**Pressure-side pool cleaner for above-ground pools**

**Who and why**
- Families with a vinyl-lined above-ground pool and a filter pump, who want a clean floor without doing it by hand.
- Sold through mass retail under our consumer brand and built under contract: 100,000 a year.

**What it does**
- Runs on the pump's return water alone.
- Travels the floor unattended at 6 m/min or more.
- Crosses a 5 m pool before it turns back, and turns back at least every 60 s, also when stuck.
- Draws in at least 2,400 l/h of pool water and loosens dirt that clings.
- Keeps 1.8 litres (1.8 kg wet) of debris with it, down to 0.2 mm grit.
- Sinks upright and stays on the floor.

**Interfaces**
- Supply: 1.7 l/s at up to 0.5 bar. The hose kit has its own strainer and relief valve.
- Hose nut fits a 33 mm tube with two right-handed turns of thread, pitch 4 mm, 36 mm over the crests. The hose must not wind up.

**Limits**
- 430 mm wide, 420 mm long, 340 mm high, for the carton.
- 4.5 kg dry.

**Loads**
- Lifted by one hand, still draining: 135 N.
- Push on the hose connection: 100 N.
- Knock on a wheel: 100 N.
- Hand force on anything the user opens: 60 N.

**Environment**
- Chlorinated water, silt, and sun when out of the pool. No harm to the liner.

**Use, service and assembly**
- Emptied without tools; wear parts changed with a cross-head screwdriver.
- The line may change contractors, so nothing may need setting or timing by skilled hands.

**Cost**
- Factory cost under 45 dollars without the hose kit, for a shelf price near 200 dollars.

## Design

## What the water must pay for

The supply carries 0.5 bar × 1.7 l/s = 85 W. It has to drive the wheels, work brushes and suck up dirt. Most of it should stay in the stream for the suction, so I take about 4 W for motion: 0.06 N m at 675 rpm.

Flow of 2,400 l/h through an intake wide enough for leaves (143 × 42 mm) moves at only 0.11 m/s. That won't free clinging dirt, so the cleaner needs driven brushes.

## One jet, two jobs

The return water comes down a spigot, passes under a paddle wheel and leaves upward through an 18 mm nozzle at about 6.5 m/s. The nozzle points into an outlet tube with a 43 mm bore at its top, where the jet drags pool water along. Ideal mixing gives √(1,479 mm² × 1.7 l/s × 6.5 m/s) = 4.0 l/s in total, so up to 2.3 l/s drawn in before losses. The target is 0.67 l/s.

The jet also presses the cleaner down with 1.7 kg/s × 6.5 m/s = 11 N. The body can therefore be nearly weightless in water. Two foam floats of about 85 cm³ each, high on the roof, bring it to an estimated 2 N and keep it upright as it sinks.

## Where the dirt stays

A bag on the outlet is the simple answer. But the outlet ends at 305 mm, and a 1.8 litre bag 100 mm across would add 230 mm, far past the 340 mm limit. So the dirt stays below: a tray under the body, a soft flap over its slot, and a net of 0.15 mm mesh above. The tray measures about 3 litres over its skin, and more than 2 once walls and slot chimney are taken off.

Two levers hold the tray. Each hook is 2.2 mm off centre, locks 35° past dead centre, and draws a peg up against a sponge seal squeezed by 1.1 mm. Both swing open by hand and the whole base comes out.

## Torque from paddle wheel to tyres

A worm would reduce in one step, but it wastes power and locks the wheels against the hand that clears a tangle. Three spur stages of 12 to 36 teeth give 27:1, and the 48-tooth output gear makes it 36:1.

- **Speed:** 675 / 36 = 18.8 rpm at the output shaft, 23.4 rpm at the wheels, or 7.0 m/min on 95 mm tyres.
- **Need:** 13 N on the floor at a friction of 0.5 asks 0.39 N m at the output shaft. Two brushes at an estimated 0.1 N m each add 0.44.
- **Supply:** 0.06 × 36 = 2.2 N m before losses.

A stalled paddle wheel gives 0.16 N m, which would put 0.16 × 36 / 0.030 m = 192 N on the output gear's teeth. A slip clutch of four springy arms lets go at about 1.4 N m, which is 47 N.

## Turning back without a brain

An idler on a swinging link meshes with one or the other of two gears that turn in opposite senses. A slow cam moves it. The timer runs off the gears ahead of the clutch, so it keeps turning in a jam and backs the cleaner out. Its reduction of 3 × 3 × 5 gives a cam turn in 108 s and a reversal every 54 s. With about 4 s at rest, a run is 5.8 m.

Steering would need a second clutch and its control. Both sides are driven alike instead; hose drag and skids at the wall change the heading.

## Carrying the drive to four wheels

The axles are 284 mm apart. Three gears in a straight line would need a 79 mm pitch diameter, would run under 7 mm above the floor, and would pass through the lever's pivot. A long belt would need a tensioner, which the line isn't to set. Five 60 mm gears a side arch over the lever, and an odd number turns both wheels the same way.

One shaft, 315 mm long, crosses the body to both trains. In stainless steel it would be a bar, cut, drilled and tapped at both ends; the cost aim decides for a moulding in glass-filled PBT, with pockets to keep its walls even.

Each brush roller is driven at 1.75 times wheel speed by a short corded belt on pulleys of 28 and 16 teeth. Only the right ends have belts. The left ends idle, so no one has to time two ends, and two belts are saved. The tips bend about 2 mm on the floor.

## Body and side frames

The tub's roof is about 0.054 m². I allow 0.05 bar of suction with the intake blocked: 270 N. Four 22 mm ribs on top are meant to carry it, though their stress isn't worked out yet, and trap no air inside.

Each side frame carries its wheels on hollow 13 mm stubs. A 100 N knock at the middle of the tyre acts 39 mm from the root: 3,940 N mm / 192 mm³ = 21 MPa. The pod floor round the stub is thickened to 3.5 mm; I estimate 35 MPa there. At the tyre's outer edge the arm is 54 mm, which makes these 28 and 48 MPa.

## Materials and how each family is made

At 100,000 a year every plastic piece earns a mould, so walls are mostly 2 to 3 mm with draft.

- **ASA** for shell, rear panel and outlet tube, which face the sun.
- **ABS** for tub, frames, tray, hub caps, turbine and gearbox housings.
- **Acetal** for gears, clutch, cam, links, levers, bushes and spigot. They run wet, without grease or seals.
- **PP** for wheels, net frame and roller cores; **TPE** for tyres and flap; silicone for the drain valves.
- **Stainless steel** for the turned and tapped paddle shaft, the cold-headed idler pin and the coiled roller springs.

The same wheel-and-pinion gear serves six places, the same link two, and the same retaining disc sixteen. Roller cores are moulded, then drilled for tufts.

Bought parts are belts, plain pins, screws, the pinion's washer, O-rings, sponge strip, mesh and brush filament. There are no cables; the only hose ends at the spigot, which swivels without end.

## Assembly and service

Turbine and gearbox are closed as one unit and screwed under the tub's roof. Outlet tube, floats, drain valves and cross shaft follow. Each side frame arrives with lever, sockets, pulleys and any belts fitted; then come gears, tyred wheels, caps, shell and rear panel. Fins in the pods hold each belt open while the wheel is pushed in. Rollers telescope by 4.8 mm to snap into place.

For service the rollers and base come out by hand. A wheel is held by one cap and one screw. The turbine's pinion is held by an M3 cross-head screw and a 9 mm washer: a spring clip would take pliers, and the bush behind it is a wear part. With the turbine's left half off, a hand keeps the paddle wheel still meanwhile; 0.5 N m on the screw is about 15 N at the vanes. On the line, where the turbine is closed by then, a rod down the spigot stops a vane as the screw is tightened.

## Check against the brief

- **Size:** met, 390 × 381 × 305 mm over hubs, stretched tyres and outlet, within 430 × 420 × 340.
- **Mass:** met, at an estimated 3.9 kg of 4.5.
- **Crossing:** met by calculation: the gears set a run of 5.8 m, less any wheel slip, for the 5 m pool.
- **Speed, turning back:** 7.0 m/min and 54 s rest on an assumed 675 rpm, to be measured under load; below 608 rpm a reversal takes over 60 s. Turning back when stuck is to be tested: if the clutch holds to 2.2 N m, the load slows the timer and may use up the 6 s in hand.
- **Supply:** water alone. The jet takes 0.21 of the 0.5 bar; the turbine's loss is still to be measured.
- **Suction, clinging dirt:** to be tested, with a loaded net.
- **Debris:** room met, over 2 litres under a 0.15 mm mesh. How well the flap keeps fine grit in is to be tested.
- **Sinking upright, staying down:** to be tested; the margin of weight is small.
- **Hose thread:** met, 33 + 2 × 1.5 = 36 mm over the crests. **Hose winding up:** the spigot turns without end; its friction under pressure is to be tested.
- **Lift, hose push, hand force:** to be tested. **Wheel knock:** missed by estimate at the tyre's outer edge. The pod floor, at an estimated 35 MPa, has little margin, and 48 MPa is past the yield of common ABS, about 40: it needs deeper ribs or more thickness.
- **Chlorine, sun and liner:** to be tested; the ABS side frames, the acetal spigot and the acetal gears are the ones to watch.
- **Emptying without tools, no setting:** met. **Base held until a hand takes it:** missed, as told below.
- **Service with a cross-head screwdriver:** met for tyres, belts, brushes and side gears, and for the turbine's bush beside the gearbox, now that a cross-head screw holds the pinion in front of it. Whether that screw works loose is to be tested. The other bush sits in a blind seat: missed, until a hole lets it be pushed out.
- **Cost:** not costed; it must be priced against the 45 dollars before release. Shared gears, links and discs, the moulded shaft and one-sided belts serve it. The 324 tuft holes work against it.

Trade-offs still open:
- Without a tensioner, moulding scatter leaves the belt cord anywhere from 0 to an estimated 35 N. If a slack one jumps teeth, the axles must stand wider.
- Clutch torque may range from 1.1 to 2.2 N m with friction. If the top end breaks the 60 s limit, the arms must be thinner.
- A knock above roughly 30 N lands the tyre on the wheel arch, whose strength has to be worked out for the full 100 N.
- Coverage depends on chance, since nothing steers; a pool trial must show how much floor is missed.

One weak spot I don't accept: nothing holds the base once both levers are open, so if the cleaner hangs from its handle, the tray and 1.8 kg of wet debris can drop on a foot. Before release it needs a catch, tested to carry the full base, with undrained water still standing on it, until a hand releases it. Its load, its grip on the tray clear of the brushes, and a release that leaves one hand free for the base have to be worked out. The model still lacks this catch.

design.py (build123d, millimetres) builds the pieces and their assembly, and ends with product, the parts list, where each made piece names the folder of its shop programs. Its other words: bodies: what moves as one, the first standing still; joins: how the copies of a body hold; joints: a tree, each at 0 in the pose drawn; flexible: thin and springy; stops: copies that meet at the end of a range; loops: pins that close a linkage; couples: gears, screws, belts and cables; followers: pushed along until they touch; rolls: how it runs on the floor; springs: their two ends; order: each copy with the way it comes from, and how far; show: about six seconds of the product at work; along: threaded on before the wire is fixed; pushed: stays until it is moved on; bends: pressed aside as the other moves; limbs: a latch, tab or flap that bends as part of its piece; yearly: how many are made in a year; spec: the ratings, loads, sizes and flows of such a product; drives: what moves each axis; tools: tool points with their payload. Part 1 of 3:

FILE: design.py
"""It stands on its wheels; x runs across, the hose end is -y, the handle end +y."""
import functools
from itertools import accumulate
from math import acos, atan2, cos, degrees, dist, hypot, pi, radians, sin, sqrt, tan

from build123d import *


WALL = 2.5
DRAFT = 1
PLAY, CLOSE_PLAY = 0.3, 0.2  # wet plastic bearings, on the diameter; the second where they set a mesh
CUT = Mode.SUBTRACT

# Top shell: right halves of its guide rings, each from the nose to the tail
SHELL_WALL = 3
SHELL_RINGS = [
    [(30, -185, 10), (82, -183, 10), (115, -177, 10), (131, -171, 10), (146, -163, 10), (160, -151, 10), (177, -122, 10), (185, -78, 10),
     (188, -20, 10), (190, 35, 10), (190, 68, 10), (188, 95, 10), (186, 118, 10), (182, 140, 10), (177, 162, 10), (171, 185, 10)],
    # The bumper's outer and inner edges, which step up over the front wheel
    [(30, -179, 103), (80, -177, 103.5), (112, -171, 105), (128, -165, 107), (142, -157, 115), (155, -146, 117), (172, -118, 116), (180, -76, 114),
     (184, -20, 110), (185, 35, 104), (184, 68, 98), (183, 95, 95), (181, 118, 94), (177, 140, 94), (172, 162, 94), (166, 185, 94)],
    [(30, -151, 119), (76, -149, 120), (103, -144, 121), (116, -140, 123), (128, -135, 132), (140, -126, 133), (157, -103, 130), (171, -66, 125),
     (179, -20, 118), (183, 35, 110), (183, 68, 104), (182, 95, 101), (180, 118, 100), (176, 140, 100), (171, 162, 100), (165, 185, 100)],
    [(30, -147, 198), (74, -145, 197), (100, -140, 196), (113, -136, 195.5), (125, -130, 195), (136, -122, 194), (153, -101, 193), (166, -65, 192),
     (172, -20, 190), (176, 35, 184), (176.5, 68, 178), (176.5, 95, 172), (174, 118, 167), (171, 140, 165), (167, 162, 165), (162, 185, 165)],
    [(30, -138, 219), (71, -136, 219), (95, -131, 219), (107, -127, 219), (118, -121, 219), (128, -114, 219), (143, -94, 219), (155, -61, 218),
     (162, -20, 217), (167, 35, 215), (168, 68, 215), (167, 95, 220), (164, 118, 229), (159, 140, 238), (154, 162, 243), (149, 185, 243)],
    [(30, -102, 245), (62, -100, 245), (79, -97, 245), (88, -94, 245), (96, -90, 245), (103, -85, 245), (114, -72, 246), (122, -50, 247),
     (128, -18, 250), (132, 35, 257), (130, 68, 268), (123, 95, 279), (117, 118, 285), (114, 140, 287), (112, 162, 287), (108, 185, 284)],
]
SHELL_CREASES = (1, 2, 3)  # the rings along which the side folds
SHELL_SPINE = [(-102, 245), (-99, 245), (-95, 245), (-91, 245), (-87, 245), (-82, 246), (-69, 247), (-48, 249),
               (-18, 253), (35, 263), (68, 275), (95, 286), (118, 293), (140, 295), (162, 295), (185, 291)]
# The deck is cut from that crown and sweeps up to the handle: its side view, dished about an upright axis far ahead
DECK, DECK_AXIS_Y, DECK_EDGE_R = [(-215, 227), (108, 243, 105), (170, 313), (-215, 313)], -650, 5
HUMP_RINGS = [
    [(40, -159, 108), (53, -156, 108), (67, -147, 108), (76, -130, 108), (78, -90, 108),
     (78, -30, 108), (76, 25, 108), (66, 56, 108), (45, 70, 108), (20, 73, 108)],
    [(39, -156, 192), (52, -153, 192), (65, -145, 192), (73, -128, 192), (75, -90, 192),
     (75, -30, 192), (73, 25, 192), (63, 54, 192), (43, 67, 192), (20, 70, 192)],
    [(37, -148, 220), (49, -145, 220), (60, -138, 221), (67, -121, 224), (68, -88, 228),
     (68, -30, 230), (66, 24, 231), (57, 50, 231), (39, 62, 231), (20, 64, 231)],
    [(33, -134, 241), (43, -131, 242), (50, -124, 245), (54, -109, 251), (54, -82, 256),
     (53, -30, 260), (51, 20, 262), (44, 41, 262), (31, 50, 262), (18, 52, 262)],
]
HUMP_SPINE = [(-134, 241), (-130, 243), (-123, 246), (-109, 252), (-82, 258), (-30, 262), (20, 264), (41, 263), (49, 262), (52, 262)]
PAD_RINGS = [
    [(6, -139, 222), (22, -133, 222), (35, -116, 222), (39, -87, 222), (38, -45, 222), (37, -5, 222), (32, 19, 222), (20, 34, 222), (6, 39, 222)],
    [(6, -133, 248), (19, -128, 251), (31, -113, 258), (35, -87, 265), (34, -45, 272), (33, -5, 275), (28, 16, 277), (17, 29, 278), (6, 33, 278)],
]
PAD_SPINE = [(-133, 248), (-127, 252), (-113, 259), (-87, 267), (-45, 273), (-5, 276), (16, 277.5), (29, 278), (33, 278)]
# Each scoop's floor is a ramp that runs out into the deck at the rear
SCOOP = [(91, -95, 3), (109, -78, 25), (123, -40, 70), (134, 58, 3), (89, 58, 3)]
SCOOP_FLOOR_Z, SCOOP_TILT = 235.6, 6
SCOOP_VENT = [(94, -84), (108, -67), (94, -74)]
SIDE_SLIT = [(53, 215), (0, 216), (-37, 212), (-50, 221), (-66, 226), (-22, 229), (21, 227), (55, 221)]
HAND_HOLE = [(129, 89, 14), (127, 119, 16), (0, 147, 480)]
SLIT_BORDER, BORDER_DEPTH = 2.5, 0.8  # the sunk border round each slit
SKIRT = [(0, 20), (76, 18), (89, 24)]
WHEEL_ARCH = [(89, 24), (91.7, 50), (96.5, 68), (107, 84), (122, 95), (138, 99.5)]
BUMPER_Z = 87
BUMPER_HOLE_PITCH, BUMPER_HOLE_Y = 36.3, -165.5
HANDLE_HOLE_PITCH, HANDLE_HOLE_Y = 27, 159

# Rear panel: right halves of its rim and of its face, from the bottom up
PANEL_RIM = [(126, 139, 77), (128, 145, 88), (166, 158, 113), (167, 148, 135), (168, 137, 157), (168, 131, 183),
             (166, 137, 203), (161, 147, 229), (151, 158, 256), (133, 164, 277), (103, 166, 289), (40, 167, 294)]
PANEL_FACE = [(125, 145, 78), (127, 151, 88), (165, 165, 113), (166, 155, 135), (166, 144, 157), (165, 139, 183),
              (160, 145, 202), (152, 155, 226), (140, 164, 251), (123, 170, 271), (95, 173, 282), (38, 173.5, 287)]
PANEL_FOLDS = (1, 2)
TUNNEL_ROWS = [(76, 250.5, 128, 124, 279, 5), (185, 185, 153, 126, 281.5, 14)]  # y, floor, half widths below and above, ridge, corner radius
TUNNEL_SLOPE, TUNNEL_ARCH, TUNNEL_WALL = 0.09, 1100, 2.2
RECESS = [(-100, 150), (100, 150), (84, 184), (-84, 184)]
SLEEVE_GAP = 0.5  # between the tunnel and the shell
GRIP_RIBS, GRIP_RIB_PITCH, GRIP_RIB_H, GRIP_END_Y = 38, 6.3, 5, 172
GRIP_LIP_H = 7  # the smooth lip that closes the ribs at the front
GRIP_SCREW_X, GRIP_SCREW_Y, GRIP_SCREW_Z = 62, 163.8, 281
PANEL_SCREW_X, PANEL_SCREW_Y, PANEL_SCREW_Z = 112, 148, 103

# Ports
WELL_D, WELL_Z = 54, 243
INLET_Y, INLET_D, INLET_TOP = -87, 33, 267
THREAD_PITCH, THREAD_TURNS, THREAD_DEPTH, THREAD_START = 4, 2, 1.5, 6
OUTLET_Y, OUTLET_D, OUTLET_TOP = -5, 48, 304

# Wheels
TYRE_D, TYRE_W, TYRE_X = 95, 30, 160
RIM_R, TYRE_FLARE = 41.5, 2.5
RIM_LIP, WEB_Z = 1.5, 9  # from the tyre's inner face
WHEEL_Y, WHEEL_Z = 142, TYRE_D / 2
SPOKE_PAIRS, TREAD_BLOCKS = 5, 14
STUB_D, STUB_ROOT_X, STUB_TIP_X = 13, 135.6, 188
STUB_ROOT_D, STUB_FILLET = 17.6, 1.5
CAP_SLEEVE_D, CAP_SKIRT_Z, CAP_SEAT_Z = 20, 22.3, 31
RIM_T, HUB_LAND_Z = 1.8, -18  # the wheel runs on the stub as far as the land's end
RIM_STEP_R, RIM_STEP_Z = 37.5, 20  # the hollow behind the windows ends blunt, so that the mould has no feather edge

# Side trains: five spoked gears between the two wheel gears
SIDE_MODULE, SPOKED_TEETH, WHEEL_TEETH = 1.5, 40, 32
GEAR_X, GEAR_W, GEAR_RISE = 149, 8, 35
WHEEL_GEAR_X = GEAR_X + 0.8  # the wheel's teeth pass over the head of the roller pulley's screw
STUD_D, STUD_TOP_X = 10, GEAR_X + GEAR_W + PLAY
DISC_D, DISC_T = 16, 1.8
DISC_HOLE_R, DISC_CONE = 2.1, 0.6  # a cone on the roller pulley centres the disc that is its outer flange
GATE_PAD_R = 10  # a spoked gear is gated on a pad, clear of its retaining disc

# Roller drive: a corded belt with round teeth drives each roller's right end; the left end idles
BELT_PITCH, BELT_TEETH, BELT_W, BELT_X = 3, 37, 6, 141.1  # HTD 3M
BELT_LINE, BELT_BACK = 0.38, 0.85  # the pitch line stands this far off a pulley, and this far under the belt's back
BELT_TOOTH_D, BELT_TOOTH_H, GROOVE_W, GROOVE_DEPTH = 1.6, 1.15, 2.1, 1.3
WHEEL_PULLEY_TEETH, ROLLER_PULLEY_TEETH = 28, 16
# The axles stand 0.3 wider than the slack belt: 0.25 takes up the bearings' play, and the rest strains the cord to about 12 N
BELT_SPAN, BELT_ANGLE = 22.05, -68
PULLEY_X, PULLEY_L, PULLEY_FLANGE_D, PULLEY_FLANGE_T = 136.4, 8, 17, 1.4
NOSE_R, BELT_GUIDE_ANGLES = 10.4, (0, 90, 171)  # the cone on the wheel's pulley, and the fins that hold the belt open for it
PULLEY_PILOT_D, PULLEY_PILOT_L = 5, 3.5
SOCKET_X, SOCKET_D = 123.3, 11

# Rollers
CORE_D, CORE_END, PEG_END = 14, 122, 127.4
CROSS_D, CROSS_T, END_RIM_D = 8, 2.4, 15.5
TUFT_PITCH, TUFT_RINGS, TUFT_ROWS = 9.2, 13, 6  # rings on each side of the middle one
TUFT_D, TUFT_TIP_D, TUFT_DEPTH, BRUSH_R = 2.2, 4.2, 3.5, 30  # on the stretched tyres the tips bend 2 on the floor
COLLAR_D, COLLAR_RING_D, COLLAR_MOUTH, COLLAR_END = 18, 22, -11.6, 17
ROLLER_TRAVEL = 4.8  # the halves telescope, so that the pegs leave their sockets
SPRING_D, SPRING_WIRE, SPRING_L, SPRING_FREE, SPRING_COILS = 6.5, 0.6, 11.4, 15.4, 5
STEM_FLATS, COLLAR_FLOOR = 10, 16
STEM_TIP, SPRING_SEAT = COLLAR_FLOOR - ROLLER_TRAVEL, COLLAR_FLOOR - SPRING_L

# Side frames
POD_X, ARM_X, PLATE_X, FRAME_OPEN_X, FRAME_RIM_X = 130, 130.5, 140, 146, 158
POD_R, BULGE_R = 33, 15.5
POD_FLOOR, POD_FLOOR_D = 3.5, 62  # the floor is thicker where it carries the stub axle
POD_RIBS = [((-30, 12), (0, 0)), ((0, 0), (30, 0)), ((0, 0), (0, 30)), ((-20, -4), (-20, 26)), ((19, -4), (19, 23))]  # from the axle
SOCKET_FLANGE, SOCKET_FLANGE_T = POD_X - PLAY - SOCKET_X, 1.5
RAIL_Z, RAIL_Y, RAIL_END_X = 19, 76, 188
RAIL_STEPS, RAIL_TREAD, RAIL_RISE = 3, 4.3, 1.7
RAIL_EDGE = [(176.5, -92), (183.2, -20), (185.2, 35), (184.1, 92)]
RAIL_SLOT_PITCH, RAIL_SLOT_Y, RAIL_SLOT_X, RAIL_SLOT_W, RAIL_SLOT_TOP = 26, 7, 172, 8, 31
# The hollow between rail and plate, from the middle to a pod: y, z of its foot, x of its wall, z of its ceiling, x of the face above it
HOLLOW = [(0, 19, 159.5, 55, 140.5), (28, 19, 159.5, 55, 140.5), (50, 19, 159.5, 54.5, 140.5), (64, 19, 159.5, 52, 140.5), (76, 19, 158.5, 47, 140.5),
          (88, 21.5, 155.5, 42, 140), (100, 23.5, 151, 40, 137.5), (110, 25, 146, 40, 134), (119, 26, 140, 40, 131)]
HOLLOW_TOP, HOLLOW_FOOT_R, HOLLOW_BROW_R = 68, 5, 4
ARM = [(136, 28, 0), (119, 30, 0), (98, 55, 40), (56, 62, 9), (56, 97, 9), (112, 97, 14), (136, 76, 0)]
SHUT_DRAFT = 4  # of faces along which a mould's halves shut on each other
# Each screw: x of the frame's inner face, and (y, z). The lower two tie the arms to the corners of the tub's rim, close to the wheels
FRAME_SCREWS = [(x, (end * y, z)) for x, y, z in ((PLATE_X, 78, 122), (ARM_X, 109, 84)) for end in (-1, 1)]
FRAME_BOSS_D, FRAME_SEAT_DEPTH, FRAME_PILOT_X, FRAME_PAD_D, FRAME_PAD_T = 8.2, 0.7, 120, 14, 3.5

# Latch levers
LEVER_Z, LEVER_X, LEVER_L, LEVER_DROP = 70, 129.5, 86, 22
LEVER_SWING = 180 - 2 * LEVER_DROP
LEVER_HUB_R, LEVER_ARM_W, LEVER_JOURNAL_X = 17, 9, 149
HOOK_THROW, HOOK_OVER = 2.2, 35  # the hook's eccentricity, and the degrees that it locks past centre
LEVER_W = PLATE_X - 0.5 - LEVER_X
RING_D, RING_CORD, RING_SQUEEZE = 10, 2.5, 0.5  # the O-ring whose friction keeps a lever set
PEG_D, PEG_Z, PEG_X = 6, 60, 135.7

# Tray and net: rows of (z, width, length, corner radius)
TRAY_ROWS = [(14, 200, 156, 12), (15.5, 214, 184, 13), (21, 228, 208, 14), (36, 241, 234, 15), (55, 252, 268, 16)]
TRAY_INSETS = [(1, 0.1, 0.1), (0.9, 0.4, 0.3), (0.55, 0.85, 0.8), (0.45, 0.95, 0.9), (0.3, 1, 1.1)]  # shares of the wall: up, across, along
TRAY_W, TRAY_L, TRAY_R, TRAY_TOP = 254, 272, 16, 66
SLOT_W, SLOT_L, SLOT_TAB_Z, CHIMNEY_TOP = 143, 42, 21, 38
SLOT_NOTCHES = [(x, side * (SLOT_L / 2 + 0.5)) for x in (-53, 0, 53) for side in (1, -1)]
FLAP_LUGS = [(-35, -29), (0, -32), (35, -29)]
FLAP_T, FLAP_HINGE_Y = 1.5, -22
FLAP_RIBS, FLAP_RIB_PITCH, FLAP_RIB_H = 10, 14, 7
TAB_T, TAB_W, TAB_WALL, BARB = 2, 5, 2, 0.7  # the flap's tabs, and the wall that they are pulled through
NET_T, NET_BAR, MESH_T, MESH_GRIP = 4, 18, 0.3, 6
# The net's tongue stands in a groove of the chassis and presses the sponge seal there; insets from the tray's outline
GROOVE_INSETS, TONGUE_INSETS, INNER_RIM_T = (3.2, 6.2), (3.6, 5.7), 1.6
SEAL_H, SEAL_SQUEEZE, RIM_GAP = 4, 1.1, 0.7

# Chassis
CHASSIS_RIM_Z, LEDGE_Z, ROOF_Z = TRAY_TOP + NET_T + RIM_GAP, 79, 201.5
TUB = [(73, -118, 12), (73, -94, 10), (121.5, -94, 13), (121.5, 130.5, 28)]  # right half; it steps back for the drain valves
SHELF, SHELF_Z = [(62, -130.5, 9), (120.5, -130.5, 18), (120.5, -70, 9), (62, -70, 9)], 108.5  # each valve's seat is the top of a low bay
DRAIN_X, DRAIN_Y, DRAIN_D, DRAIN_STEM_D = 89, -110, 30, 4
LEDGE_SCREWS = [(-91, -162), (-11, -165), (91, -162)]
LEDGE_SLOTS = [-97, -85, -61, -49, -25, 1, 13, 25, 49, 61, 85, 97]
LUG_SEAT_Z = PANEL_SCREW_Z + WALL + 0.05
FLOAT_X, FLOAT_Y, FLOAT_PEG_Y = 76, -5, 32
FLOAT_W, FLOAT_L, FLOAT_H = 40, 91, 27
ROOF_RIB_X, ROOF_RIB_Y, ROOF_RIB_H, ROOF_RIB_T, ROOF_RIB_R = 36, 48, 22, 2.2, 1.5  # to each side of the outlet

# Turbine
TURBINE = ((INLET_Y + OUTLET_Y) / 2, 140)
CASING_R, CASING_W, JET_D = 51, 24, 20
VANES, DRUM_R, VANE_R, IMPELLER_W = 12, 20, 38.5, CASING_W - 1.4
STRIPPER_GAP, LIP_H = 1.5, 1.5
IMPELLER_SHAFT_D, IMPELLER_SHAFT_X, IMPELLER_SHAFT_L, SHAFT_FLAT, SHAFT_FLAT_L = 6, -17, 47.5, 2.2, 6.5  # it ends 0.1 past the pinion
PINION_W, PINION_SCREW_D, PINION_SCREW_L = 6.4, 3, 6
WASHER_D, WASHER_T = 9, 0.8  # it covers the pinion's bore
SHAFT_CHAMFER, BUSH_D, BUSH_L, BUSH_X = 0.5, 9, 6, CASING_W / 2 - 0.5
SWIVEL_Z, COLLAR_TOP, NOZZLE_TOP = 188.5, ROOF_Z - WALL - 0.5, 208
SWIVEL_CONE, SWIVEL_FOOT_H, SWIVEL_FOOT_R, SWIVEL_GAP = 25, 5.5, INLET_D / 2 + 2.2, 0.2
CASING_LUG_ANGLES, CASE_POST_ANGLES = (-30, -90, -140, 190), (-17, -60)
LUG_D, LUG_T, POST_RIB, OUTLET_EAR, EAR_T = 6.8, 3.5, 4.4, 38, 3

# Gearbox
BOX_MODULE, BOX_PRESSURE = 1.25, 25
PINION_TEETH, STAGE_TEETH, IDLER_TEETH, OUTPUT_TEETH, CAM_TEETH = 12, 36, 16, 48, 60
STAGE_W, STAGE_L, LAYER_STEP, LAYER_X = 7, 15, 7.8, 24.5
CASE_X, SPLIT_X, CASE_WALL, CASE_EDGE_R = 18.5, 46, 2, 3
FIRST_STEP_X, SECOND_STEP_X, COVER_X = 52, 66, 74  # the cover steps out only as far as the gears under it reach
PIN_D, PIN_X, PIN_LENGTHS = 4, 20, (30, 50, 55, 55)
SHAFT_FLATS, HUB_D, HUB_END_X = 8, 15, 71
SHAFT_D, SHAFT_ROUND, SHAFT_POCKET_PITCH = 12, (-136, 14), 10  # the output shaft is round between these two x
ROUND_POCKET, HEXAGON_POCKET = (6.4, 2.4), (3.6, 4.4)  # a pocket's width, and the web between two that face each other
SHAFT_POCKET_L, SHAFT_POCKET_R = 7.8, 1.5
LINK_MID, LINK_SWING, LINK_L = 165, 20, 12
LINK_W, JOURNAL_D, JOURNAL_L, IDLER_PIN_END = 9.4, 5.5, STAGE_W + 1 + 2 * PLAY, 9
CAM_LOW_R, CAM_STROKE, CAM_RAMP, CAM_LEAD = 21, 9, 80, 40
CAM_POCKET_END = 99  # the angle at which the groove's outer wall runs into the rim
CAM_T, CAM_GROOVE, CAM_PIN_D = 7, 4, 6
FENCE_RIBS, VENT_W = (26, 33, 40), 6
CLUTCH_R, CLUTCH_NOTCHES, CLUTCH_LIFT = 14, 12, 1.2
CLUTCH_PULL_FLANK, CLUTCH_PUSH_FLANK = 24, 45  # a pull along an arm helps to lift its nose, and a push holds it in
CLUTCH_ARMS, CLUTCH_ARM_T, CLUTCH_WEB, CLUTCH_RIM_R = 4, 2.4, 2.4, 25.5
CLUTCH_GATE = (-16.4, 7.5)  # on a spoke of the output gear's web
SEAT_L = 7.5  # of a press fit in a moulded hub
SLIDER_T, LOBE_BLEND = 3, 14


def polar(r, angle, about=(0, 0)):
    return about[0] + r * cos(radians(angle)), about[1] + r * sin(radians(angle))


def bearing(a, b):
    return degrees(atan2(b[1] - a[1], b[0] - a[0]))


def both_sides(half):
    """A right half (x, y) and its mirror image, as one run of points."""
    return [*half, *((-x, *rest) for x, *rest in reversed(half) if x)]


def outline(points, radius=0):
    """A polygon; a third number rounds that corner, radius rounds the others."""
    area = sum(a[0] * b[1] - b[0] * a[1] for a, b in zip(points, [*points[1:], points[0]]))
    with BuildSketch() as sketch:
        Polygon(*(p[:2] for p in (points if area > 0 else points[::-1])), align=None)
        for x, y, *r in points:
            if r := r[0] if r else radius:
                fillet(sketch.vertices().sort_by_distance((x, y, 0))[0], r)
    return sketch.face()


def oblong(w, h, radius=0, at=(0, 0)):
    return outline([(at[0] + i * w / 2, at[1] + j * h / 2) for i, j in ((-1, -1), (1, -1), (1, 1), (-1, 1))], radius)


def slot(a, b, width):
    with BuildSketch() as sketch:
        SlotCenterPoint(((a[0] + b[0]) / 2, (a[1] + b[1]) / 2), b, width)
    return sketch.face()


def grown(face, amount):
    with BuildSketch() as sketch:
        add(face)
        if amount:
            offset(amount=amount, kind=Kind.INTERSECTION)
    return sketch.face()


def hexagon(flats):
    return outline([polar(flats / sqrt(3), 60 * k) for k in range(6)])


def prism(face, z0, z1, draft=DRAFT):
    """The face at z0, drawn to z1 and narrowing on the way."""
    solid = Solid.extrude(Pos(0, 0, z0) * face, (0, 0, z1 - z0))
    sides = [side for side in solid.faces() if abs(side.normal_at().Z) < 0.5]
    return solid.draft(sides, Plane((0, 0, z0), z_dir=(0, 0, z1 - z0)), draft) if draft else solid


def rod(d, z0, z1, at=(0, 0), draft=DRAFT):
    """A round of diameter d at z0 that narrows toward z1."""
    height = abs(z1 - z0)
    plane = Plane((*at, z0), x_dir=(1, 0, 0), z_dir=(0, 0, z1 - z0))
    return Solid.make_cone(d / 2, d / 2 - height * tan(radians(draft)), height, plane) if draft else Solid.make_cylinder(d / 2, height, plane)


def core_pin(d, root, tip, at=(0, 0)):
    """A hole of diameter d at its tip, which widens by the least draft toward its root."""
    return rod(d, tip, root, at, -0.55)


def turned(profile, at=(0, 0)):
    """A profile of (radius, z) revolved about z."""
    return Pos(*at) * Solid.revolve(Plane.XZ * outline(profile), 360, Axis.Z)


def spigot(d, root, tip, at=(0, 0), lead=0.6):
    """A round of diameter d at its root, with the least draft and a lead-in at its tip."""
    back = lead if tip < root else -lead
    r = d / 2 - abs(tip + back - root) * tan(radians(0.55))
    return turned([(0, root), (d / 2, root), (r, tip + back), (r - lead, tip), (0, tip)], at)


def lead_in(d, face, inward, at=(0, 0)):
    """The chamfer at the mouth of a bore; inward is 1 or -1 along z."""
    return rod(d + 1, face, face + 0.7 * inward, at, 45)


def stations(rings):
    """The curve parameters that the points of all rings share."""
    return [0, *accumulate(sqrt(sum(dist(ring[k], ring[k + 1]) for ring in rings)) for k in range(len(rings[0]) - 1))]


def sunk(rings, spine, depth, closed=False):
    """Guide rings and spine of the surface that lies depth under the given one; the first ring runs on past the rim."""
    net, last = [[Vector(p) for p in ring] for ring in rings], len(spine) - 1
    slopes = [Vector(0, *spine[min(k + 1, last)]) - Vector(0, *spine[max(k - 1, 0)]) for k in range(last + 1)]
    lid = [Vector(0, -slope.Z, slope.Y).normalized() for slope in slopes]
    moved = []
    for i, ring in enumerate(net):
        moved.append([])
        for k, point in enumerate(ring):
            along = (point - ring[max(k - 1, 0)]).normalized() if k else Vector(1, 0, 0)
            along = along + (ring[k + 1] - point).normalized() if 0 < k < last else Vector(-1, 0, 0) if k and closed else along
            rises = [net[j + 1][k] - net[j][k] for j in (max(i - 1, 0), i) if j + 1 < len(net)]
            a, b = [*(along.cross(rise).normalized() for rise in rises), lid[k]][:2]
            past = rises[0].normalized() * (2 if depth and not i else 0)
            moved[i].append(tuple(point - (a + b) * depth / (1 + a.dot(b)) - past))
    return moved, [(y - depth * n.Y, z - depth * n.Z) for (y, z), n in zip(spine, lid)]


def hull(rings, spine=None, creases=(), folds=(), closed=False):
    """A body lofted through guide rings (right halves, mirrored). It folds along the rings in creases and across the
    points in folds; a spine of (y, z) crowns the last ring's lid; closed rings run out square to the middle plane."""
    marks = stations(rings)
    runs = list(zip([0, *folds], [*folds, len(marks) - 1]))

    def curves(points):
        points = [Vector(p) for p in points]
        if folds:
            return [Edge.make_spline(points[a:b + 1], parameters=marks[a:b + 1]) for a, b in runs]
        first, last = (points[1] - points[0]) / marks[1], (points[-1] - points[-2]) / (marks[-1] - marks[-2])
        if points[0].X:
            first, last = Vector(first.X, 0, 0), Vector(last.X, 0, 0) if closed else last
        return [Edge.make_spline(points, [first, last], parameters=marks, scale=False)]

    def skin(*edges):
        return Shell.make_loft([Wire([edge]) for edge in edges], ruled=len(edges) == 2).face()

    def across(edge, *middle):
        return skin(edge, *middle, edge.mirror(Plane.YZ))

    guides, faces = [curves(ring) for ring in rings], []
    for a, b in zip([0, *creases], [*creases, len(rings) - 1]):
        band = [skin(*column) for column in zip(*guides[a:b + 1])]
        faces += [*band, *(face.mirror(Plane.YZ) for face in band)]
        for k in (0, -1):
            faces.append(across(min(band[k].edges(), key=lambda edge: edge.distance_to(rings[a][k]) + edge.distance_to(rings[b][k]))))
    crown = curves([(0, *p) for p in (rings[-1][0][1:], *spine[1:-1], rings[-1][-1][1:])]) if spine else []
    faces += [*(across(edge) for edge in guides[0]), *(across(edge, *crown) for edge in guides[-1])]
    return Solid(Shell(faces))


def meshed(angle, teeth, centre, mate_teeth, mate_centre):
    """The angle at which a gear's mate has a gap for its tooth."""
    line = bearing(centre, mate_centre)
    return line + 180 + 180 / mate_teeth + (line - angle) * teeth / mate_teeth


def apex(a, b, reach):
    """The point at reach from both a and b, to the left of the line from a to b."""
    return polar(reach, bearing(a, b) + degrees(acos(dist(a, b) / 2 / reach)), a)


def layer(k):
    return LAYER_X + k * LAYER_STEP


# Axes, as (y, z), with the angles at which their teeth mesh; those of the front half are mirror images
WHEEL = (WHEEL_Y, WHEEL_Z)
ROLLER = polar(BELT_SPAN, BELT_ANGLE, WHEEL)
SPOKED_SPAN = SIDE_MODULE * SPOKED_TEETH
END_GEAR = polar(SIDE_MODULE * (SPOKED_TEETH + WHEEL_TEETH) / 2, 180 - GEAR_RISE, WHEEL)
OUTPUT = apex((0, END_GEAR[1]), END_GEAR, SPOKED_SPAN)
TOP_GEAR = (0, 2 * OUTPUT[1] - END_GEAR[1])
OUTPUT_ANGLE = meshed(0, SPOKED_TEETH, TOP_GEAR, SPOKED_TEETH, OUTPUT)
END_GEAR_ANGLE = meshed(OUTPUT_ANGLE, SPOKED_TEETH, OUTPUT, SPOKED_TEETH, END_GEAR)
WHEEL_ANGLE = meshed(END_GEAR_ANGLE, SPOKED_TEETH, END_GEAR, WHEEL_TEETH, WHEEL) + 360 / WHEEL_TEETH
IDLER_STUDS = [(-END_GEAR[0], END_GEAR[1]), (-OUTPUT[0], OUTPUT[1]), TOP_GEAR, END_GEAR]

STAGE_SPAN = BOX_MODULE * (PINION_TEETH + STAGE_TEETH) / 2
LINK_R = BOX_MODULE * (IDLER_TEETH + OUTPUT_TEETH) / 2
IDLER = polar(LINK_R, LINK_MID + LINK_SWING / 2, OUTPUT)
PAIR_HALF = BOX_MODULE * STAGE_TEETH / 2
PAIR_REACH = polar(LINK_R, LINK_SWING / 2)[0] + sqrt((BOX_MODULE * (IDLER_TEETH + STAGE_TEETH) / 2) ** 2 - (PAIR_HALF - polar(LINK_R,
    LINK_SWING / 2)[1]) ** 2)
LOWER_GEAR, UPPER_GEAR = (polar(PAIR_HALF, LINK_MID + way * 90, polar(PAIR_REACH, LINK_MID, OUTPUT)) for way in (1, -1))
SECOND_STAGE = polar(STAGE_SPAN, 180, LOWER_GEAR)
FIRST_STAGE = apex(SECOND_STAGE, TURBINE, STAGE_SPAN)
PINS = [FIRST_STAGE, SECOND_STAGE, LOWER_GEAR, UPPER_GEAR]
LINK_X = layer(2) - 0.5 - PLAY
SLIDER_ANGLE, SLIDER_X = bearing(OUTPUT, UPPER_GEAR), layer(5) - PLAY - SLIDER_T
CAM_SLOT = [(dist(OUTPUT, UPPER_GEAR) + shift, 0) for shift in (0, CAM_STROKE)]
# The link's crank stands square to the slider at half stroke; its peg in the link's frame, and in the slider's
CRANK_R = CAM_STROKE / 2 / sin(radians(LINK_SWING / 2))
CRANK_PEG = polar(CRANK_R, SLIDER_ANGLE - 90 - LINK_MID)
TRACK = [(CAM_STROKE / 2, -CRANK_R + shift) for shift in (0.6, -0.2)]
HUB_MID_X = layer(2) + STAGE_W / 2
SWIVEL_CONE_H = (SWIVEL_FOOT_R - INLET_D / 2) / tan(radians(SWIVEL_CONE))

IDLER_ANGLE = meshed(OUTPUT_ANGLE, OUTPUT_TEETH, OUTPUT, IDLER_TEETH, IDLER)
LOWER_ANGLE = meshed(IDLER_ANGLE, IDLER_TEETH, IDLER, STAGE_TEETH, LOWER_GEAR)
UPPER_ANGLE = meshed(LOWER_ANGLE, STAGE_TEETH, LOWER_GEAR, STAGE_TEETH, UPPER_GEAR)
SECOND_ANGLE = meshed(LOWER_ANGLE, STAGE_TEETH, LOWER_GEAR, PINION_TEETH, SECOND_STAGE)
FIRST_ANGLE = meshed(SECOND_ANGLE, STAGE_TEETH, SECOND_STAGE, PINION_TEETH, FIRST_STAGE)
TURBINE_ANGLE = meshed(FIRST_ANGLE, STAGE_TEETH, FIRST_STAGE, PINION_TEETH, TURBINE)
TIMER_ANGLE = meshed(LOWER_ANGLE, PINION_TEETH, LOWER_GEAR, STAGE_TEETH, SECOND_STAGE)
SLOW_TIMER_ANGLE = meshed(TIMER_ANGLE, PINION_TEETH, SECOND_STAGE, STAGE_TEETH, LOWER_GEAR)
CAM_ANGLE = SLIDER_ANGLE + 180 + (meshed(SLOW_TIMER_ANGLE, PINION_TEETH, LOWER_GEAR, CAM_TEETH, UPPER_GEAR) - SLIDER_ANGLE - 180) % (360 / CAM_TEETH)

# Gearbox lobes (centre, radius), its screw lugs, and the three feet (x, y, z) that hang the drive under the roof
LOBES = [(FIRST_STAGE, 28), (SECOND_STAGE, 28), (LOWER_GEAR, 28), (OUTPUT, 36), (UPPER_GEAR, 43)]
CASE_STEPS = [(CASE_X, LOBES)]
COVER_STEPS = [(FIRST_STEP_X, LOBES), (SECOND_STEP_X, LOBES[1:]), (COVER_X, [(LOWER_GEAR, 15), LOBES[-1]])]
BOX_LUGS = [polar(LOBES[k][1] + 2.6, angle, LOBES[k][0]) for k, angle in ((0, 165), (1, -110), (2, -68), (3, -10), (4, 35), (4, 135))]
CASING_LUGS, CASE_POSTS = ([(polar(CASING_R + 3, angle, TURBINE), polar(CASING_R + 7.5, angle, TURBINE)) for angle in angles]
                           for angles in (CASING_LUG_ANGLES, CASE_POST_ANGLES))
CASING_LUGS += [((y + root, z), (y + tip, z)) for y, root, tip, z in ((OUTLET_Y, 14, 18.5, 190), (INLET_Y, -13, -18, 175), (INLET_Y, 20.5, 26.5, 189))]
FLOAT_PEGS = [(side * FLOAT_X, FLOAT_Y + end * FLOAT_PEG_Y) for side in (1, -1) for end in (1, -1)]
FOOT_T = 3
FEET = [(-29, INLET_Y, 190), (COVER_X + 10, UPPER_GEAR[0], 190), (SECOND_STEP_X + 11, OUTPUT[0], 141)]

WHEEL_PULLEY_R, ROLLER_PULLEY_R = (teeth * BELT_PITCH / 2 / pi for teeth in (WHEEL_PULLEY_TEETH, ROLLER_PULLEY_TEETH))
BELT_WRAP = acos((WHEEL_PULLEY_R - ROLLER_PULLEY_R) / BELT_SPAN)
BELT_RUN = BELT_TEETH * BELT_PITCH / 2 - (pi - BELT_WRAP) * WHEEL_PULLEY_R - BELT_WRAP * ROLLER_PULLEY_R
BELT_START = radians((WHEEL_ANGLE - BELT_ANGLE - 180) % (360 / WHEEL_PULLEY_TEETH)) * WHEEL_PULLEY_R
ROLLER_ANGLE = BELT_ANGLE + 3 * 360 / ROLLER_PULLEY_TEETH + degrees(
    (BELT_START + BELT_PITCH * (BELT_TEETH // 2) - (pi - BELT_WRAP) * WHEEL_PULLEY_R - BELT_RUN) / ROLLER_PULLEY_R - BELT_WRAP)


def gear_outline(module, teeth, pressure=20, thinner=0):
    """Involute teeth with 0.2 x module of backlash in the pair; one tooth points along x."""
    pitch_r, alpha = module * teeth / 2, radians(pressure)
    base, root, tip = pitch_r * cos(alpha), pitch_r - 1.25 * module - thinner, pitch_r + module - thinner
    thickness = (pi / 2 - 0.1) * module - 2 * thinner / cos(alpha)
    foot = max(base, root)

    def flank(r, side, k):
        roll = acos(min(base / r, 1))
        return polar(r, 360 * k / teeth + side * degrees(thickness / 2 / pitch_r + tan(alpha) - alpha - tan(roll) + roll))

    edges = []
    for k in range(teeth):
        edges += [Edge.make_three_point_arc(*(flank(r, side, k) for r in (foot, (foot + tip) / 2, tip))) for side in (-1, 1)]
        edges += [Edge.make_line(flank(tip, -1, k), flank(tip, 1, k)), Edge.make_line(flank(root, 1, k), flank(root, -1, k + 1))]
        if foot > root:
            edges += [Edge.make_line(flank(root, side, k), flank(foot, side, k)) for side in (-1, 1)]
    face = Face(Wire(edges))
    return face if face.normal_at().Z > 0 else -face


def both_ways(face, z0, z, z1, draft=DRAFT):
    """The face at z, narrowing toward z0 and toward z1."""
    return prism(face, z, z0, draft) + prism(face, z, z1, draft)


def lobed(lobes, blend_r, depth=0):
    """The outline round circles (centre, radius), given anticlockwise, with blends between them; depth sinks it."""
    joints = []
    for (a, ra), (b, rb) in zip(lobes, [*lobes[1:], lobes[0]]):
        span, to_a, to_b = dist(a, b), ra + blend_r, rb + blend_r
        hub = polar(to_a, bearing(a, b) - degrees(acos((span ** 2 + to_a ** 2 - to_b ** 2) / (2 * span * to_a))), a)
        joints.append((bearing(a, hub), polar(ra - depth, bearing(a, hub), a), polar(rb - depth, bearing(b, hub), b), bearing(b, hub)))
    with BuildSketch() as sketch:
        with BuildLine():
            for (centre, r), (*_, arrive, start), (end, leave, onward, _) in zip(lobes, [joints[-1], *joints], joints):
                ThreePointArc(arrive, polar(r - depth, start + (end - start) % 360 / 2, centre), leave)
                TangentArc(leave, onward, tangent=polar(1, end + 90))
        make_face()
    return sketch.face()


def blend(lower, z0, upper, z1):
    return Solid.make_loft([Pos(0, 0, z0) * lower.outer_wire(), Pos(0, 0, z1) * upper.outer_wire()], ruled=True)


def rounded_hull(rings, spine, depth, radius, creases=(), closed=False):
    """The hull at depth under the skin, with the edge of its lid rounded."""
    rings, spine = sunk(rings, spine, depth, closed)
    body, lid = hull(rings, spine, creases, closed=closed), rings[-1]
    marks = [lid[1], (-lid[1][0], *lid[1][1:]), (0, *lid[0][1:]), *([(0, *lid[-1][1:])] if closed else [])]
    return body.fillet(radius - depth, [body.edges().sort_by_distance(mark)[0] for mark in marks])


def over_deck(depth):
    """All that lies over the deck and the handle's front, from depth under them."""
    view = Plane.YZ * grown(outline(DECK), depth)
    axis = Axis((0, DECK_AXIS_Y, 0), (0, 0, 1))
    return Solid.revolve(view.rotate(axis, -40), 80, axis)


@functools.cache
def shell_body(depth):
    """The shell as a solid, depth under its skin."""
    with BuildPart() as body:
        add(rounded_hull(SHELL_RINGS, SHELL_SPINE, depth, 14, SHELL_CREASES))
        add(over_deck(depth), mode=CUT)
        deck = [face for face in body.faces() if face.geom_type in (GeomType.CONE, GeomType.TORUS)]
        fillet([edge for face in deck for edge in face.edges() if edge.geom_type != GeomType.CIRCLE], DECK_EDGE_R - depth)
        scoop = Pos(0, 0, SCOOP_FLOOR_Z) * Rot(SCOOP_TILT, 0, 0) * blend(grown(outline(SCOOP), depth / 2),
            -depth, grown(outline(SCOOP), 10 + 1.3 * depth), 12)
        add([scoop, scoop.mirror(Plane.YZ)], mode=CUT)
        add(rounded_hull(HUMP_RINGS, HUMP_SPINE, depth, 7, (1,), closed=True))
        add(rounded_hull(PAD_RINGS, PAD_SPINE, depth, 4, closed=True))
        add(rod(WELL_D - 5 + 2 * depth, WELL_Z - depth, OUTLET_TOP, (0, INLET_Y), -6), mode=CUT)
    return body.part


def tail_edge():
    """The shell's rear edge seen from the side, just clear of the panel's rim."""
    fold = PANEL_FOLDS[-1]
    return Edge.make_spline([(y - 0.3, z) for _, y, z in PANEL_RIM[fold:]], parameters=stations([PANEL_RIM, PANEL_FACE])[fold:])


def right_through(face, reach=260):
    """A side view (y, z) drawn through from left to right."""
    return Solid.extrude(Plane.YZ.offset(-reach) * face, (2 * reach, 0, 0))


def shell_side_view():
    tail, (arch_y, arch_z) = tail_edge(), WHEEL_ARCH[-1]
    with BuildSketch() as view:
        with BuildLine():
            add(tail)
            Line(tail @ 0, (arch_y, arch_z))
            Spline(WHEEL_ARCH)
            Polyline(SKIRT[2], SKIRT[1])
            ThreePointArc(SKIRT[1], SKIRT[0], (-SKIRT[1][0], SKIRT[1][1]))
            Polyline([(-y, z) for y, z in SKIRT[1:]])
            Spline([*((-y, z) for y, z in WHEEL_ARCH), (-156, 97), (-172, BUMPER_Z)])
            Polyline((-172, BUMPER_Z), (-260, BUMPER_Z), (-260, 360), ((tail @ 1).X, 360), tail @ 1)
        make_face()
    return view.face()


def shell_openings():
    """The holes that open upward."""
    hand = outline(both_sides(HAND_HOLE))
    vent = prism(outline(SCOOP_VENT, 0.8), 232, 221)
    return [
        prism(hand, 232, 300, -DRAFT), vent, vent.mirror(Plane.YZ),
        rod(OUTLET_D + 2, 285, 264, (0, OUTLET_Y)), rod(INLET_D + 4.5, WELL_Z + 2, WELL_Z - 5, (0, INLET_Y)),
        *(rod(8.5, 122, 101, (k * BUMPER_HOLE_PITCH, BUMPER_HOLE_Y)) for k in range(-2, 3)),
        *(prism(slot((k * HANDLE_HOLE_PITCH, HANDLE_HOLE_Y - 1.5), (k * HANDLE_HOLE_PITCH, HANDLE_HOLE_Y + 1.5), 3.4), 298, 287)
          for k in range(-2, 3)),
    ]

def shell_slits():
    corner = SIDE_SLIT
    with BuildSketch() as slit:
        with BuildLine():
            ThreePointArc(*corner[0:3])
            ThreePointArc(*corner[2:5])
            ThreePointArc(corner[4], corner[5], corner[7])
            Line(corner[7], corner[0])
        make_face()
        fillet(slit.vertices(), 1.1)
    border = Plane.YZ * prism(grown(slit.face(), SLIT_BORDER), 205, 132, 0.6) - shell_body(BORDER_DEPTH)
    cutter = Plane.YZ * prism(slit.face(), 205, 132, 0.6) + border
    return [cutter, cutter.mirror(Plane.YZ)]


def shell_bosses():
    """Three posts for the ledge's screws and two for the grip's"""
    posts = [rod(8, 120, LEDGE_Z + WALL, at, 0.6) for at in LEDGE_SCREWS]
    return posts + [prism(oblong(6, 12, 1, (side * GRIP_SCREW_X, GRIP_SCREW_Y - 5.85)), 291, GRIP_SCREW_Z - 3.3) for side in (1, -1)]


def shell_kept():
    """What the side view leaves of the shell, and its posts."""
    with BuildPart() as kept:
        add([right_through(shell_side_view()), *shell_bosses()[:len(LEDGE_SCREWS)]])
    return kept.part


def shell_pilots():
    ledge = [core_pin(2.45, LEDGE_Z, LEDGE_Z + 28, at) for at in LEDGE_SCREWS]
    return ledge, [Plane.XZ * rod(2.3, -170, 8.5 - GRIP_SCREW_Y, (side * GRIP_SCREW_X, GRIP_SCREW_Z), 0) for side in (1, -1)]


@functools.cache
def shell_room():
    with BuildPart() as room:
        add(shell_body(SHELL_WALL))
        add(shell_bosses(), mode=CUT)
    return room.part


def make_top_shell():
    ledge_pilots, grip_pilots = shell_pilots()
    with BuildPart() as shell:
        add(shell_body(0))
        add(shell_kept(), mode=Mode.INTERSECT)
        add(shell_room(), mode=CUT)
        add([*shell_openings(), *shell_slits(), *ledge_pilots, *grip_pilots], mode=CUT)
    return shell.part


def lengthwise(face, y0, y1, draft=DRAFT):
    """A rear view (x, z) at y0, drawn to y1 and narrowing on the way."""
    return Plane.XZ * prism(face, -y0, -y1, draft)


def panel_body(depth):
    rings, _ = sunk([PANEL_RIM, PANEL_FACE], [point[1:] for point in PANEL_FACE], -depth)
    return hull(rings, folds=PANEL_FOLDS)


def ahead_of(ring, gap):
    """All that lies more than gap ahead of one of the panel's rings."""
    points, fold = [(y - gap, z) for _, y, z in ring], PANEL_FOLDS[-1]
    with BuildSketch() as view:
        with BuildLine():
            add(Edge.make_spline(points[fold:], parameters=stations([PANEL_RIM, PANEL_FACE])[fold:]))
            Polyline(points[-1], (points[-1][0], 360), (-260, 360), (-260, -60), (points[0][0], -60), *points[:fold + 1])
        make_face()
    return right_through(view.face())


def tunnel(extra):
    """The hand's way from the panel's window to the shell's hole; it narrows toward the front."""
    sections = []
    for y, floor, below, above, ridge, r in TUNNEL_ROWS:
        eave = ridge - TUNNEL_SLOPE * above
        face = outline([(-below, floor, r), (below, floor, r), (above, eave, r), (0, ridge, TUNNEL_ARCH), (-above, eave, r)])
        sections.append(Plane.XZ.offset(-y) * grown(face, extra).outer_wire())
    return Solid.make_loft(sections, ruled=True)


def grip_rib(x):
    """One of the ribs that hang from the tunnel's roof."""
    (front, *_, front_ridge, _), (back, *_, back_ridge, _) = TUNNEL_ROWS
    bend = TUNNEL_ARCH * TUNNEL_SLOPE
    drop = (bend ** 2 + x ** 2) / 2 / TUNNEL_ARCH if abs(x) < bend else TUNNEL_SLOPE * abs(x)
    end = GRIP_END_Y - 0.5 - 0.33 * drop
    sections = []
    for y, width, height in ((front + 8, 3.5, GRIP_RIB_H), (end - 6, 2.1, GRIP_RIB_H), (end - 2.5, 2, GRIP_RIB_H - 2), (end, 1.9, 0.5)):
        roof = front_ridge + (back_ridge - front_ridge) * (y - front) / (back - front) - drop
        sections.append(Plane.XZ.offset(-y) * oblong(width, height + 1, 0, (x, roof + (1 - height) / 2)).outer_wire())
    return Solid.make_loft(sections, ruled=True)


def panel_hollows(extra):
    """The two screw pockets and the recess at the waist."""
    pockets = [lengthwise(oblong(11 + 2 * extra, 40 + 2 * extra, 1 + extra, (side * PANEL_SCREW_X, PANEL_SCREW_Z - 19.6)),
                          PANEL_SCREW_Y + 22, PANEL_SCREW_Y - 4.5 - extra) for side in (1, -1)]
    return [*pockets, lengthwise(grown(outline(RECESS, 4), extra), 170, 120) - ahead_of(PANEL_FACE, 3.5 + 1.1 * extra)]


def panel_notch():
    return lengthwise(outline([(-100, 70), (100, 70), (82, 86, 14), (-82, 86, 14)]), 170, 130)


def grip_screw_seats():
    return [Plane.XZ * rod(7.2, -185, -GRIP_SCREW_Y - WALL, (side * GRIP_SCREW_X, GRIP_SCREW_Z)) for side in (1, -1)]


def make_rear_panel():
    with BuildPart() as lip:
        add(over_deck(SHELL_WALL + SLEEVE_GAP + TUNNEL_WALL))
        add(tunnel(TUNNEL_WALL / 2), mode=Mode.INTERSECT)
        add(Pos(0, 0, -GRIP_LIP_H - TUNNEL_WALL) * tunnel(TUNNEL_WALL), mode=CUT)
    with BuildPart() as window:
        add(tunnel(0))
        add(lip.part, mode=CUT)
        add([grip_rib((k - (GRIP_RIBS - 1) / 2) * GRIP_RIB_PITCH) for k in range(GRIP_RIBS)], mode=CUT)
    with BuildPart() as sleeve:
        add(tunnel(TUNNEL_WALL))
        add(ahead_of(PANEL_FACE, WALL / 2), mode=Mode.INTERSECT)
        add(shell_body(SHELL_WALL + SLEEVE_GAP), mode=Mode.INTERSECT)
    with BuildPart() as backs:
        add(panel_hollows(WALL))
        add(ahead_of(PANEL_FACE, WALL / 2), mode=Mode.INTERSECT)
        split(bisect_by=Plane.XY.offset(PANEL_FACE[0][2] + 1))
        add([Plane.XZ * rod(10.4, -GRIP_END_Y, -GRIP_SCREW_Y, (side * GRIP_SCREW_X, GRIP_SCREW_Z)) for side in (1, -1)])
    with BuildPart() as panel:
        add(panel_body(0))
        add(panel_body(WALL), mode=CUT)
        add([backs.part, sleeve.part])
        add([window.part, panel_notch(), *panel_hollows(0)], mode=CUT)
        add(grip_screw_seats(), mode=CUT)
        add([Plane.XZ * rod(3.3, -170, -160, (side * GRIP_SCREW_X, GRIP_SCREW_Z), 0) for side in (1, -1)], mode=CUT)
        add([rod(3.9, PANEL_SCREW_Z - 1, PANEL_SCREW_Z + 4, (side * PANEL_SCREW_X, PANEL_SCREW_Y), 0) for side in (1, -1)], mode=CUT)
    return panel.part


def rounded_prism(face, z0, z1, radius):
    """A prism whose lowest edges are rounded."""
    solid = prism(face, z0, z1)
    return solid.fillet(radius, solid.edges().group_by(Axis.Z)[0])


def hollow_wall(depth):
    """The frame's lower half as a solid: its wall curves up from the rail and in to the plate, and runs out into each pod."""
    rows, sections = [*((-y, *rest) for y, *rest in HOLLOW[:0:-1]), *HOLLOW], []
    for before, (y, foot, wall, ceiling, face), after in zip([rows[0], *rows], rows, [*rows[1:], rows[-1]]):
        aside, above = (depth * hypot(1, (after[k] - before[k]) / (after[0] - before[0])) for k in (2, 3))
        reach = wall - face
        cove, brow = min(0.6 * reach, 0.5 * (ceiling - foot)), min(HOLLOW_BROW_R, 0.35 * reach)
        corners = [(foot + depth, RAIL_END_X + 4), (foot + depth, wall + aside, HOLLOW_FOOT_R - depth), (ceiling + above, wall + aside, cove + depth),
                   (ceiling + above + reach / 8, face + depth, brow - depth), (HOLLOW_TOP, face + depth), (HOLLOW_TOP, RAIL_END_X + 4)]
        sections.append(Plane.YZ.offset(y) * outline(corners).outer_wire())
    return Solid.make_loft(sections)


def underside(depth):
    """All that lies over the rail's underside, which steps up toward each wheel."""
    steps = [(RAIL_Y + RAIL_TREAD * (k // 2), RAIL_Z + RAIL_RISE * ((k + 1) // 2)) for k in range(2 * RAIL_STEPS + 1)]
    line = [(RAIL_Y - 4, RAIL_Z), steps[-2], steps[-1]] if depth else steps
    half = [(y, z + depth) for y, z in (*line, (WHEEL_Y - 20, RAIL_Z + 8))]
    return prism(outline(both_sides([*half, (half[-1][0], HOLLOW_TOP + 4)])), RAIL_END_X + 2, POD_X, 0.6)


def rail_room():
    """Only the rail and its wall stand out past the pods' rims: between the wheels, and as far as the shell's skirt."""
    with BuildPart() as room:
        add(prism(oblong(2 * (RAIL_Y + RAIL_STEPS * RAIL_TREAD), 80, 0, (0, RAIL_Z)), FRAME_RIM_X, RAIL_END_X, SHUT_DRAFT))
        with BuildSketch(Plane.ZX):
            with BuildLine():
                Spline(RAIL_EDGE)
                Polyline(RAIL_EDGE[-1], (150, RAIL_EDGE[-1][1]), (150, RAIL_EDGE[0][1]), RAIL_EDGE[0])
            make_face()
        extrude(amount=80, both=True, mode=Mode.INTERSECT)
    return room.part


@functools.cache
def frame_body(depth, past=0):
    """The side frame as a solid, depth under its inner skin."""
    rim = FRAME_RIM_X + past
    with BuildPart() as body:
        add(hollow_wall(depth))
        add(underside(depth), mode=Mode.INTERSECT)
        for end in (1, -1):
            add(rounded_prism(lobed([((end * WHEEL_Y, WHEEL_Z), POD_R), ((end * ROLLER[0], ROLLER[1]), BULGE_R)], 30, depth),
                              rim, POD_X + depth, 4.5 - depth))
            add(rounded_prism(grown(outline([(end * y, z, r) for y, z, r in ARM]), -depth), rim, ARM_X + depth, 6 - depth))
        plate = outline(both_sides([(0, 62), (124, 62), (124, 84), (92, 134), (22, 166)])[1:], 6)
        add(prism(grown(plate, -depth), rim, PLATE_X + depth))
    return body.part


def frame_opening():
    """Above the pods the frame is a ribbed plate, open for the gears."""
    return prism(oblong(266, 130, 3, (0, 127)), FRAME_OPEN_X, RAIL_END_X + 6, -SHUT_DRAFT)


def rail_slots():
    """Five slots across the rail, which run up into the wall and end round."""
    cutter = prism(oblong(RAIL_SLOT_W, 2 * (RAIL_SLOT_TOP - RAIL_Z), 3, (RAIL_SLOT_Y, RAIL_Z)), RAIL_SLOT_X, PLATE_X + 14, -SHUT_DRAFT)
    return [Pos(k * RAIL_SLOT_PITCH, 0) * cutter for k in range(-2, 3)]


def stud_cores():
    return [rod(11, POD_X - 1, GEAR_X - PLAY - WALL, at) for at in IDLER_STUDS]


def lever_stops():
    """Two ribs that stand end on to the lever's arm."""
    arm = polar(36, -LEVER_DROP, (0, LEVER_Z))
    ends = [polar(LEVER_ARM_W / 2 + aside, 90 - LEVER_DROP, arm) for aside in (1.55, 9.5)]
    return [prism(slot(*((way * y, z) for y, z in ends), 3.2), PLATE_X + 1, POD_X + 3) for way in (1, -1)]


def stub_axle(at):
    """A wheel's axle, filleted into its root."""
    stub = rod(STUB_ROOT_D, POD_X + WALL - 1, STUB_ROOT_X) + spigot(STUB_D, STUB_ROOT_X, STUB_TIP_X)
    return Pos(at) * stub.fillet(STUB_FILLET, [stub.edges().sort_by_distance((0, STUB_D / 2, STUB_ROOT_X))[0]])


def belt_guide(axle, angle):
    """A stepped fin: the belt lies on its shelf, inside its post, until the wheel's pulley is pushed in."""
    shelf, post, floor = WHEEL_PULLEY_R, WHEEL_PULLEY_R + BELT_BACK + 0.4, POD_X + WALL - 1
    steps = [prism(oblong(20 - r, 2, 0, ((r + 20) / 2, 0)), floor, top, 0.55) for r, top in ((shelf, BELT_X - BELT_W / 2 - PLAY), (post, BELT_X + 2))]
    return Pos(axle) * Rot(0, 0, angle) * (steps[0] + steps[1])


@functools.cache
def make_right_frame():
    floor = POD_X + WALL
    with BuildPart() as beyond:
        add(prism(oblong(2 * WHEEL_Y, 2 * LEVER_Z, 0, (0, LEVER_Z)), FRAME_RIM_X, RAIL_END_X + 6, 0))
        add(rail_room(), mode=CUT)
    with BuildPart() as frame:
        add(frame_body(0))
        for tool in (frame_body(WALL, 1), frame_opening(), beyond.part, rail_slots()):
            add(tool, mode=CUT)
        for end in (1, -1):
            axle, roller = (end * WHEEL_Y, WHEEL_Z), (end * ROLLER[0], ROLLER[1])
            add([rod(POD_FLOOR_D, floor - 0.5, POD_X + POD_FLOOR, axle), stub_axle(axle), rod(17, floor - 1, PULLEY_X - PLAY, roller)])
            add([belt_guide(axle, end_angle(end, angle)) for angle in BELT_GUIDE_ANGLES])
            for a, b in POD_RIBS:
                add(prism(slot(*((end * (WHEEL_Y + u), WHEEL_Z + v) for u, v in (a, b)), 1.8), floor - 0.6, STUB_ROOT_X - 0.6))
            add([rod(7.6, POD_X - 1, STUB_TIP_X - 21, axle, 0.5), core_pin(3.65, STUB_TIP_X + 1, STUB_TIP_X - 18, axle),
                 core_pin(SOCKET_D + CLOSE_PLAY - 0.1, POD_X, PULLEY_X, roller)], mode=CUT)
            add(prism(oblong(2.6, 3, 0, (axle[0], WHEEL_Z - 6.2)), STUB_TIP_X + 1, STUB_TIP_X - 7), mode=CUT)
            add([prism(slot(polar(12, angle, axle), polar(16.5, angle, axle), 3), POD_X - 1, POD_X + POD_FLOOR + 1, 0) for angle in (45, 135)], mode=CUT)
            add(rod(3.5, PLATE_X + 4, PLATE_X - 1, (end * 42, 61), -SHUT_DRAFT), mode=CUT)
        for at in IDLER_STUDS:
            add([rod(16, (POD_X if abs(at[0]) > 60 else PLATE_X) + 1, GEAR_X - PLAY, at), spigot(STUD_D, GEAR_X - PLAY, STUD_TOP_X, at)])
        add([rod(HUB_D + 6, PLATE_X + 1, GEAR_X - 2 * PLAY, OUTPUT), rod(16, PLATE_X + 1, LEVER_JOURNAL_X, (0, LEVER_Z))])
        for a, b in ((OUTPUT, TOP_GEAR), (TOP_GEAR, IDLER_STUDS[1]), (OUTPUT, IDLER_STUDS[1]), (TOP_GEAR, (0, LEVER_Z))):
            add(prism(slot(a, b, 1.8), PLATE_X + 1, PLATE_X + 5.5))
        add(lever_stops())
        add([rod(FRAME_PAD_D, x + WALL - 0.5, x + FRAME_PAD_T, at) for x, at in FRAME_SCREWS])
        add([*stud_cores(), *(core_pin(2.7, STUD_TOP_X + 1, GEAR_X - PLAY - WALL, at) for at in IDLER_STUDS)], mode=CUT)
        add([rod(HUB_D + PLAY + 0.2, GEAR_X, PLATE_X - 1, OUTPUT, 0.5),
             core_pin(RING_D + 0.15, PLATE_X - 1, LEVER_JOURNAL_X + 1, (0, LEVER_Z))], mode=CUT)
        for x, at in FRAME_SCREWS:
            add([rod(FRAME_BOSS_D + PLAY, x - 1, x + FRAME_SEAT_DEPTH, at), rod(3.9, x, x + FRAME_PAD_T + 1, at, 0)], mode=CUT)
    return frame.part


def make_left_frame():
    with BuildPart() as frame:
        add(make_right_frame())
        mirror(about=Plane.YZ, mode=Mode.REPLACE)
    return frame.part


def wheel_pockets(extra, top):
    """One wide pocket about 0 degrees and one narrow pocket beside it, as a solid each."""
    half, floor = 180 / SPOKE_PAIRS, WEB_Z + 1 - extra
    wide, narrow = [], []
    for z in (floor, top):
        share = (z - WEB_Z - 1) / 24
        r0, r1, aside, slit = (low + (high - low) * share for low, high in ((21.1, 19.2), (34.5, 40.4), (7.3, 7), (4.5, 4.8)))
        tip = ((aside - extra) / sin(radians(half)), 0)
        with BuildSketch() as sketch:
            Circle(r1 + extra)
            Circle(r0 - extra, mode=CUT)
            add(outline([tip, polar(60, -half, tip), polar(60, half, tip)]), mode=Mode.INTERSECT)
            fillet(sketch.vertices(), 2.2 + 1.8 * share + extra)
        wide += [sketch.face(), z]
        narrow += [Rot(0, 0, half) * oblong(r1 - r0 + 2 * extra, 2 * (slit + extra), 2 + share + extra, ((r0 + r1) / 2 - 0.4, 0)), z]
    return [blend(*wide), blend(*narrow)]


def pulley_grooves(r, teeth, z0, z1):
    """Round-bottomed grooves that open toward the rim."""
    rim, half = r - BELT_LINE, GROOVE_W / 2
    groove = outline([(rim + 0.3, half + 0.05), (rim - GROOVE_DEPTH, half - 0.2, 0.8), (rim - GROOVE_DEPTH, 0.2 - half, 0.8), (rim + 0.3, -half - 0.05)])
    return [Rot(0, 0, 360 * k / teeth) * prism(groove, z0, z1, 0.5) for k in range(teeth)]
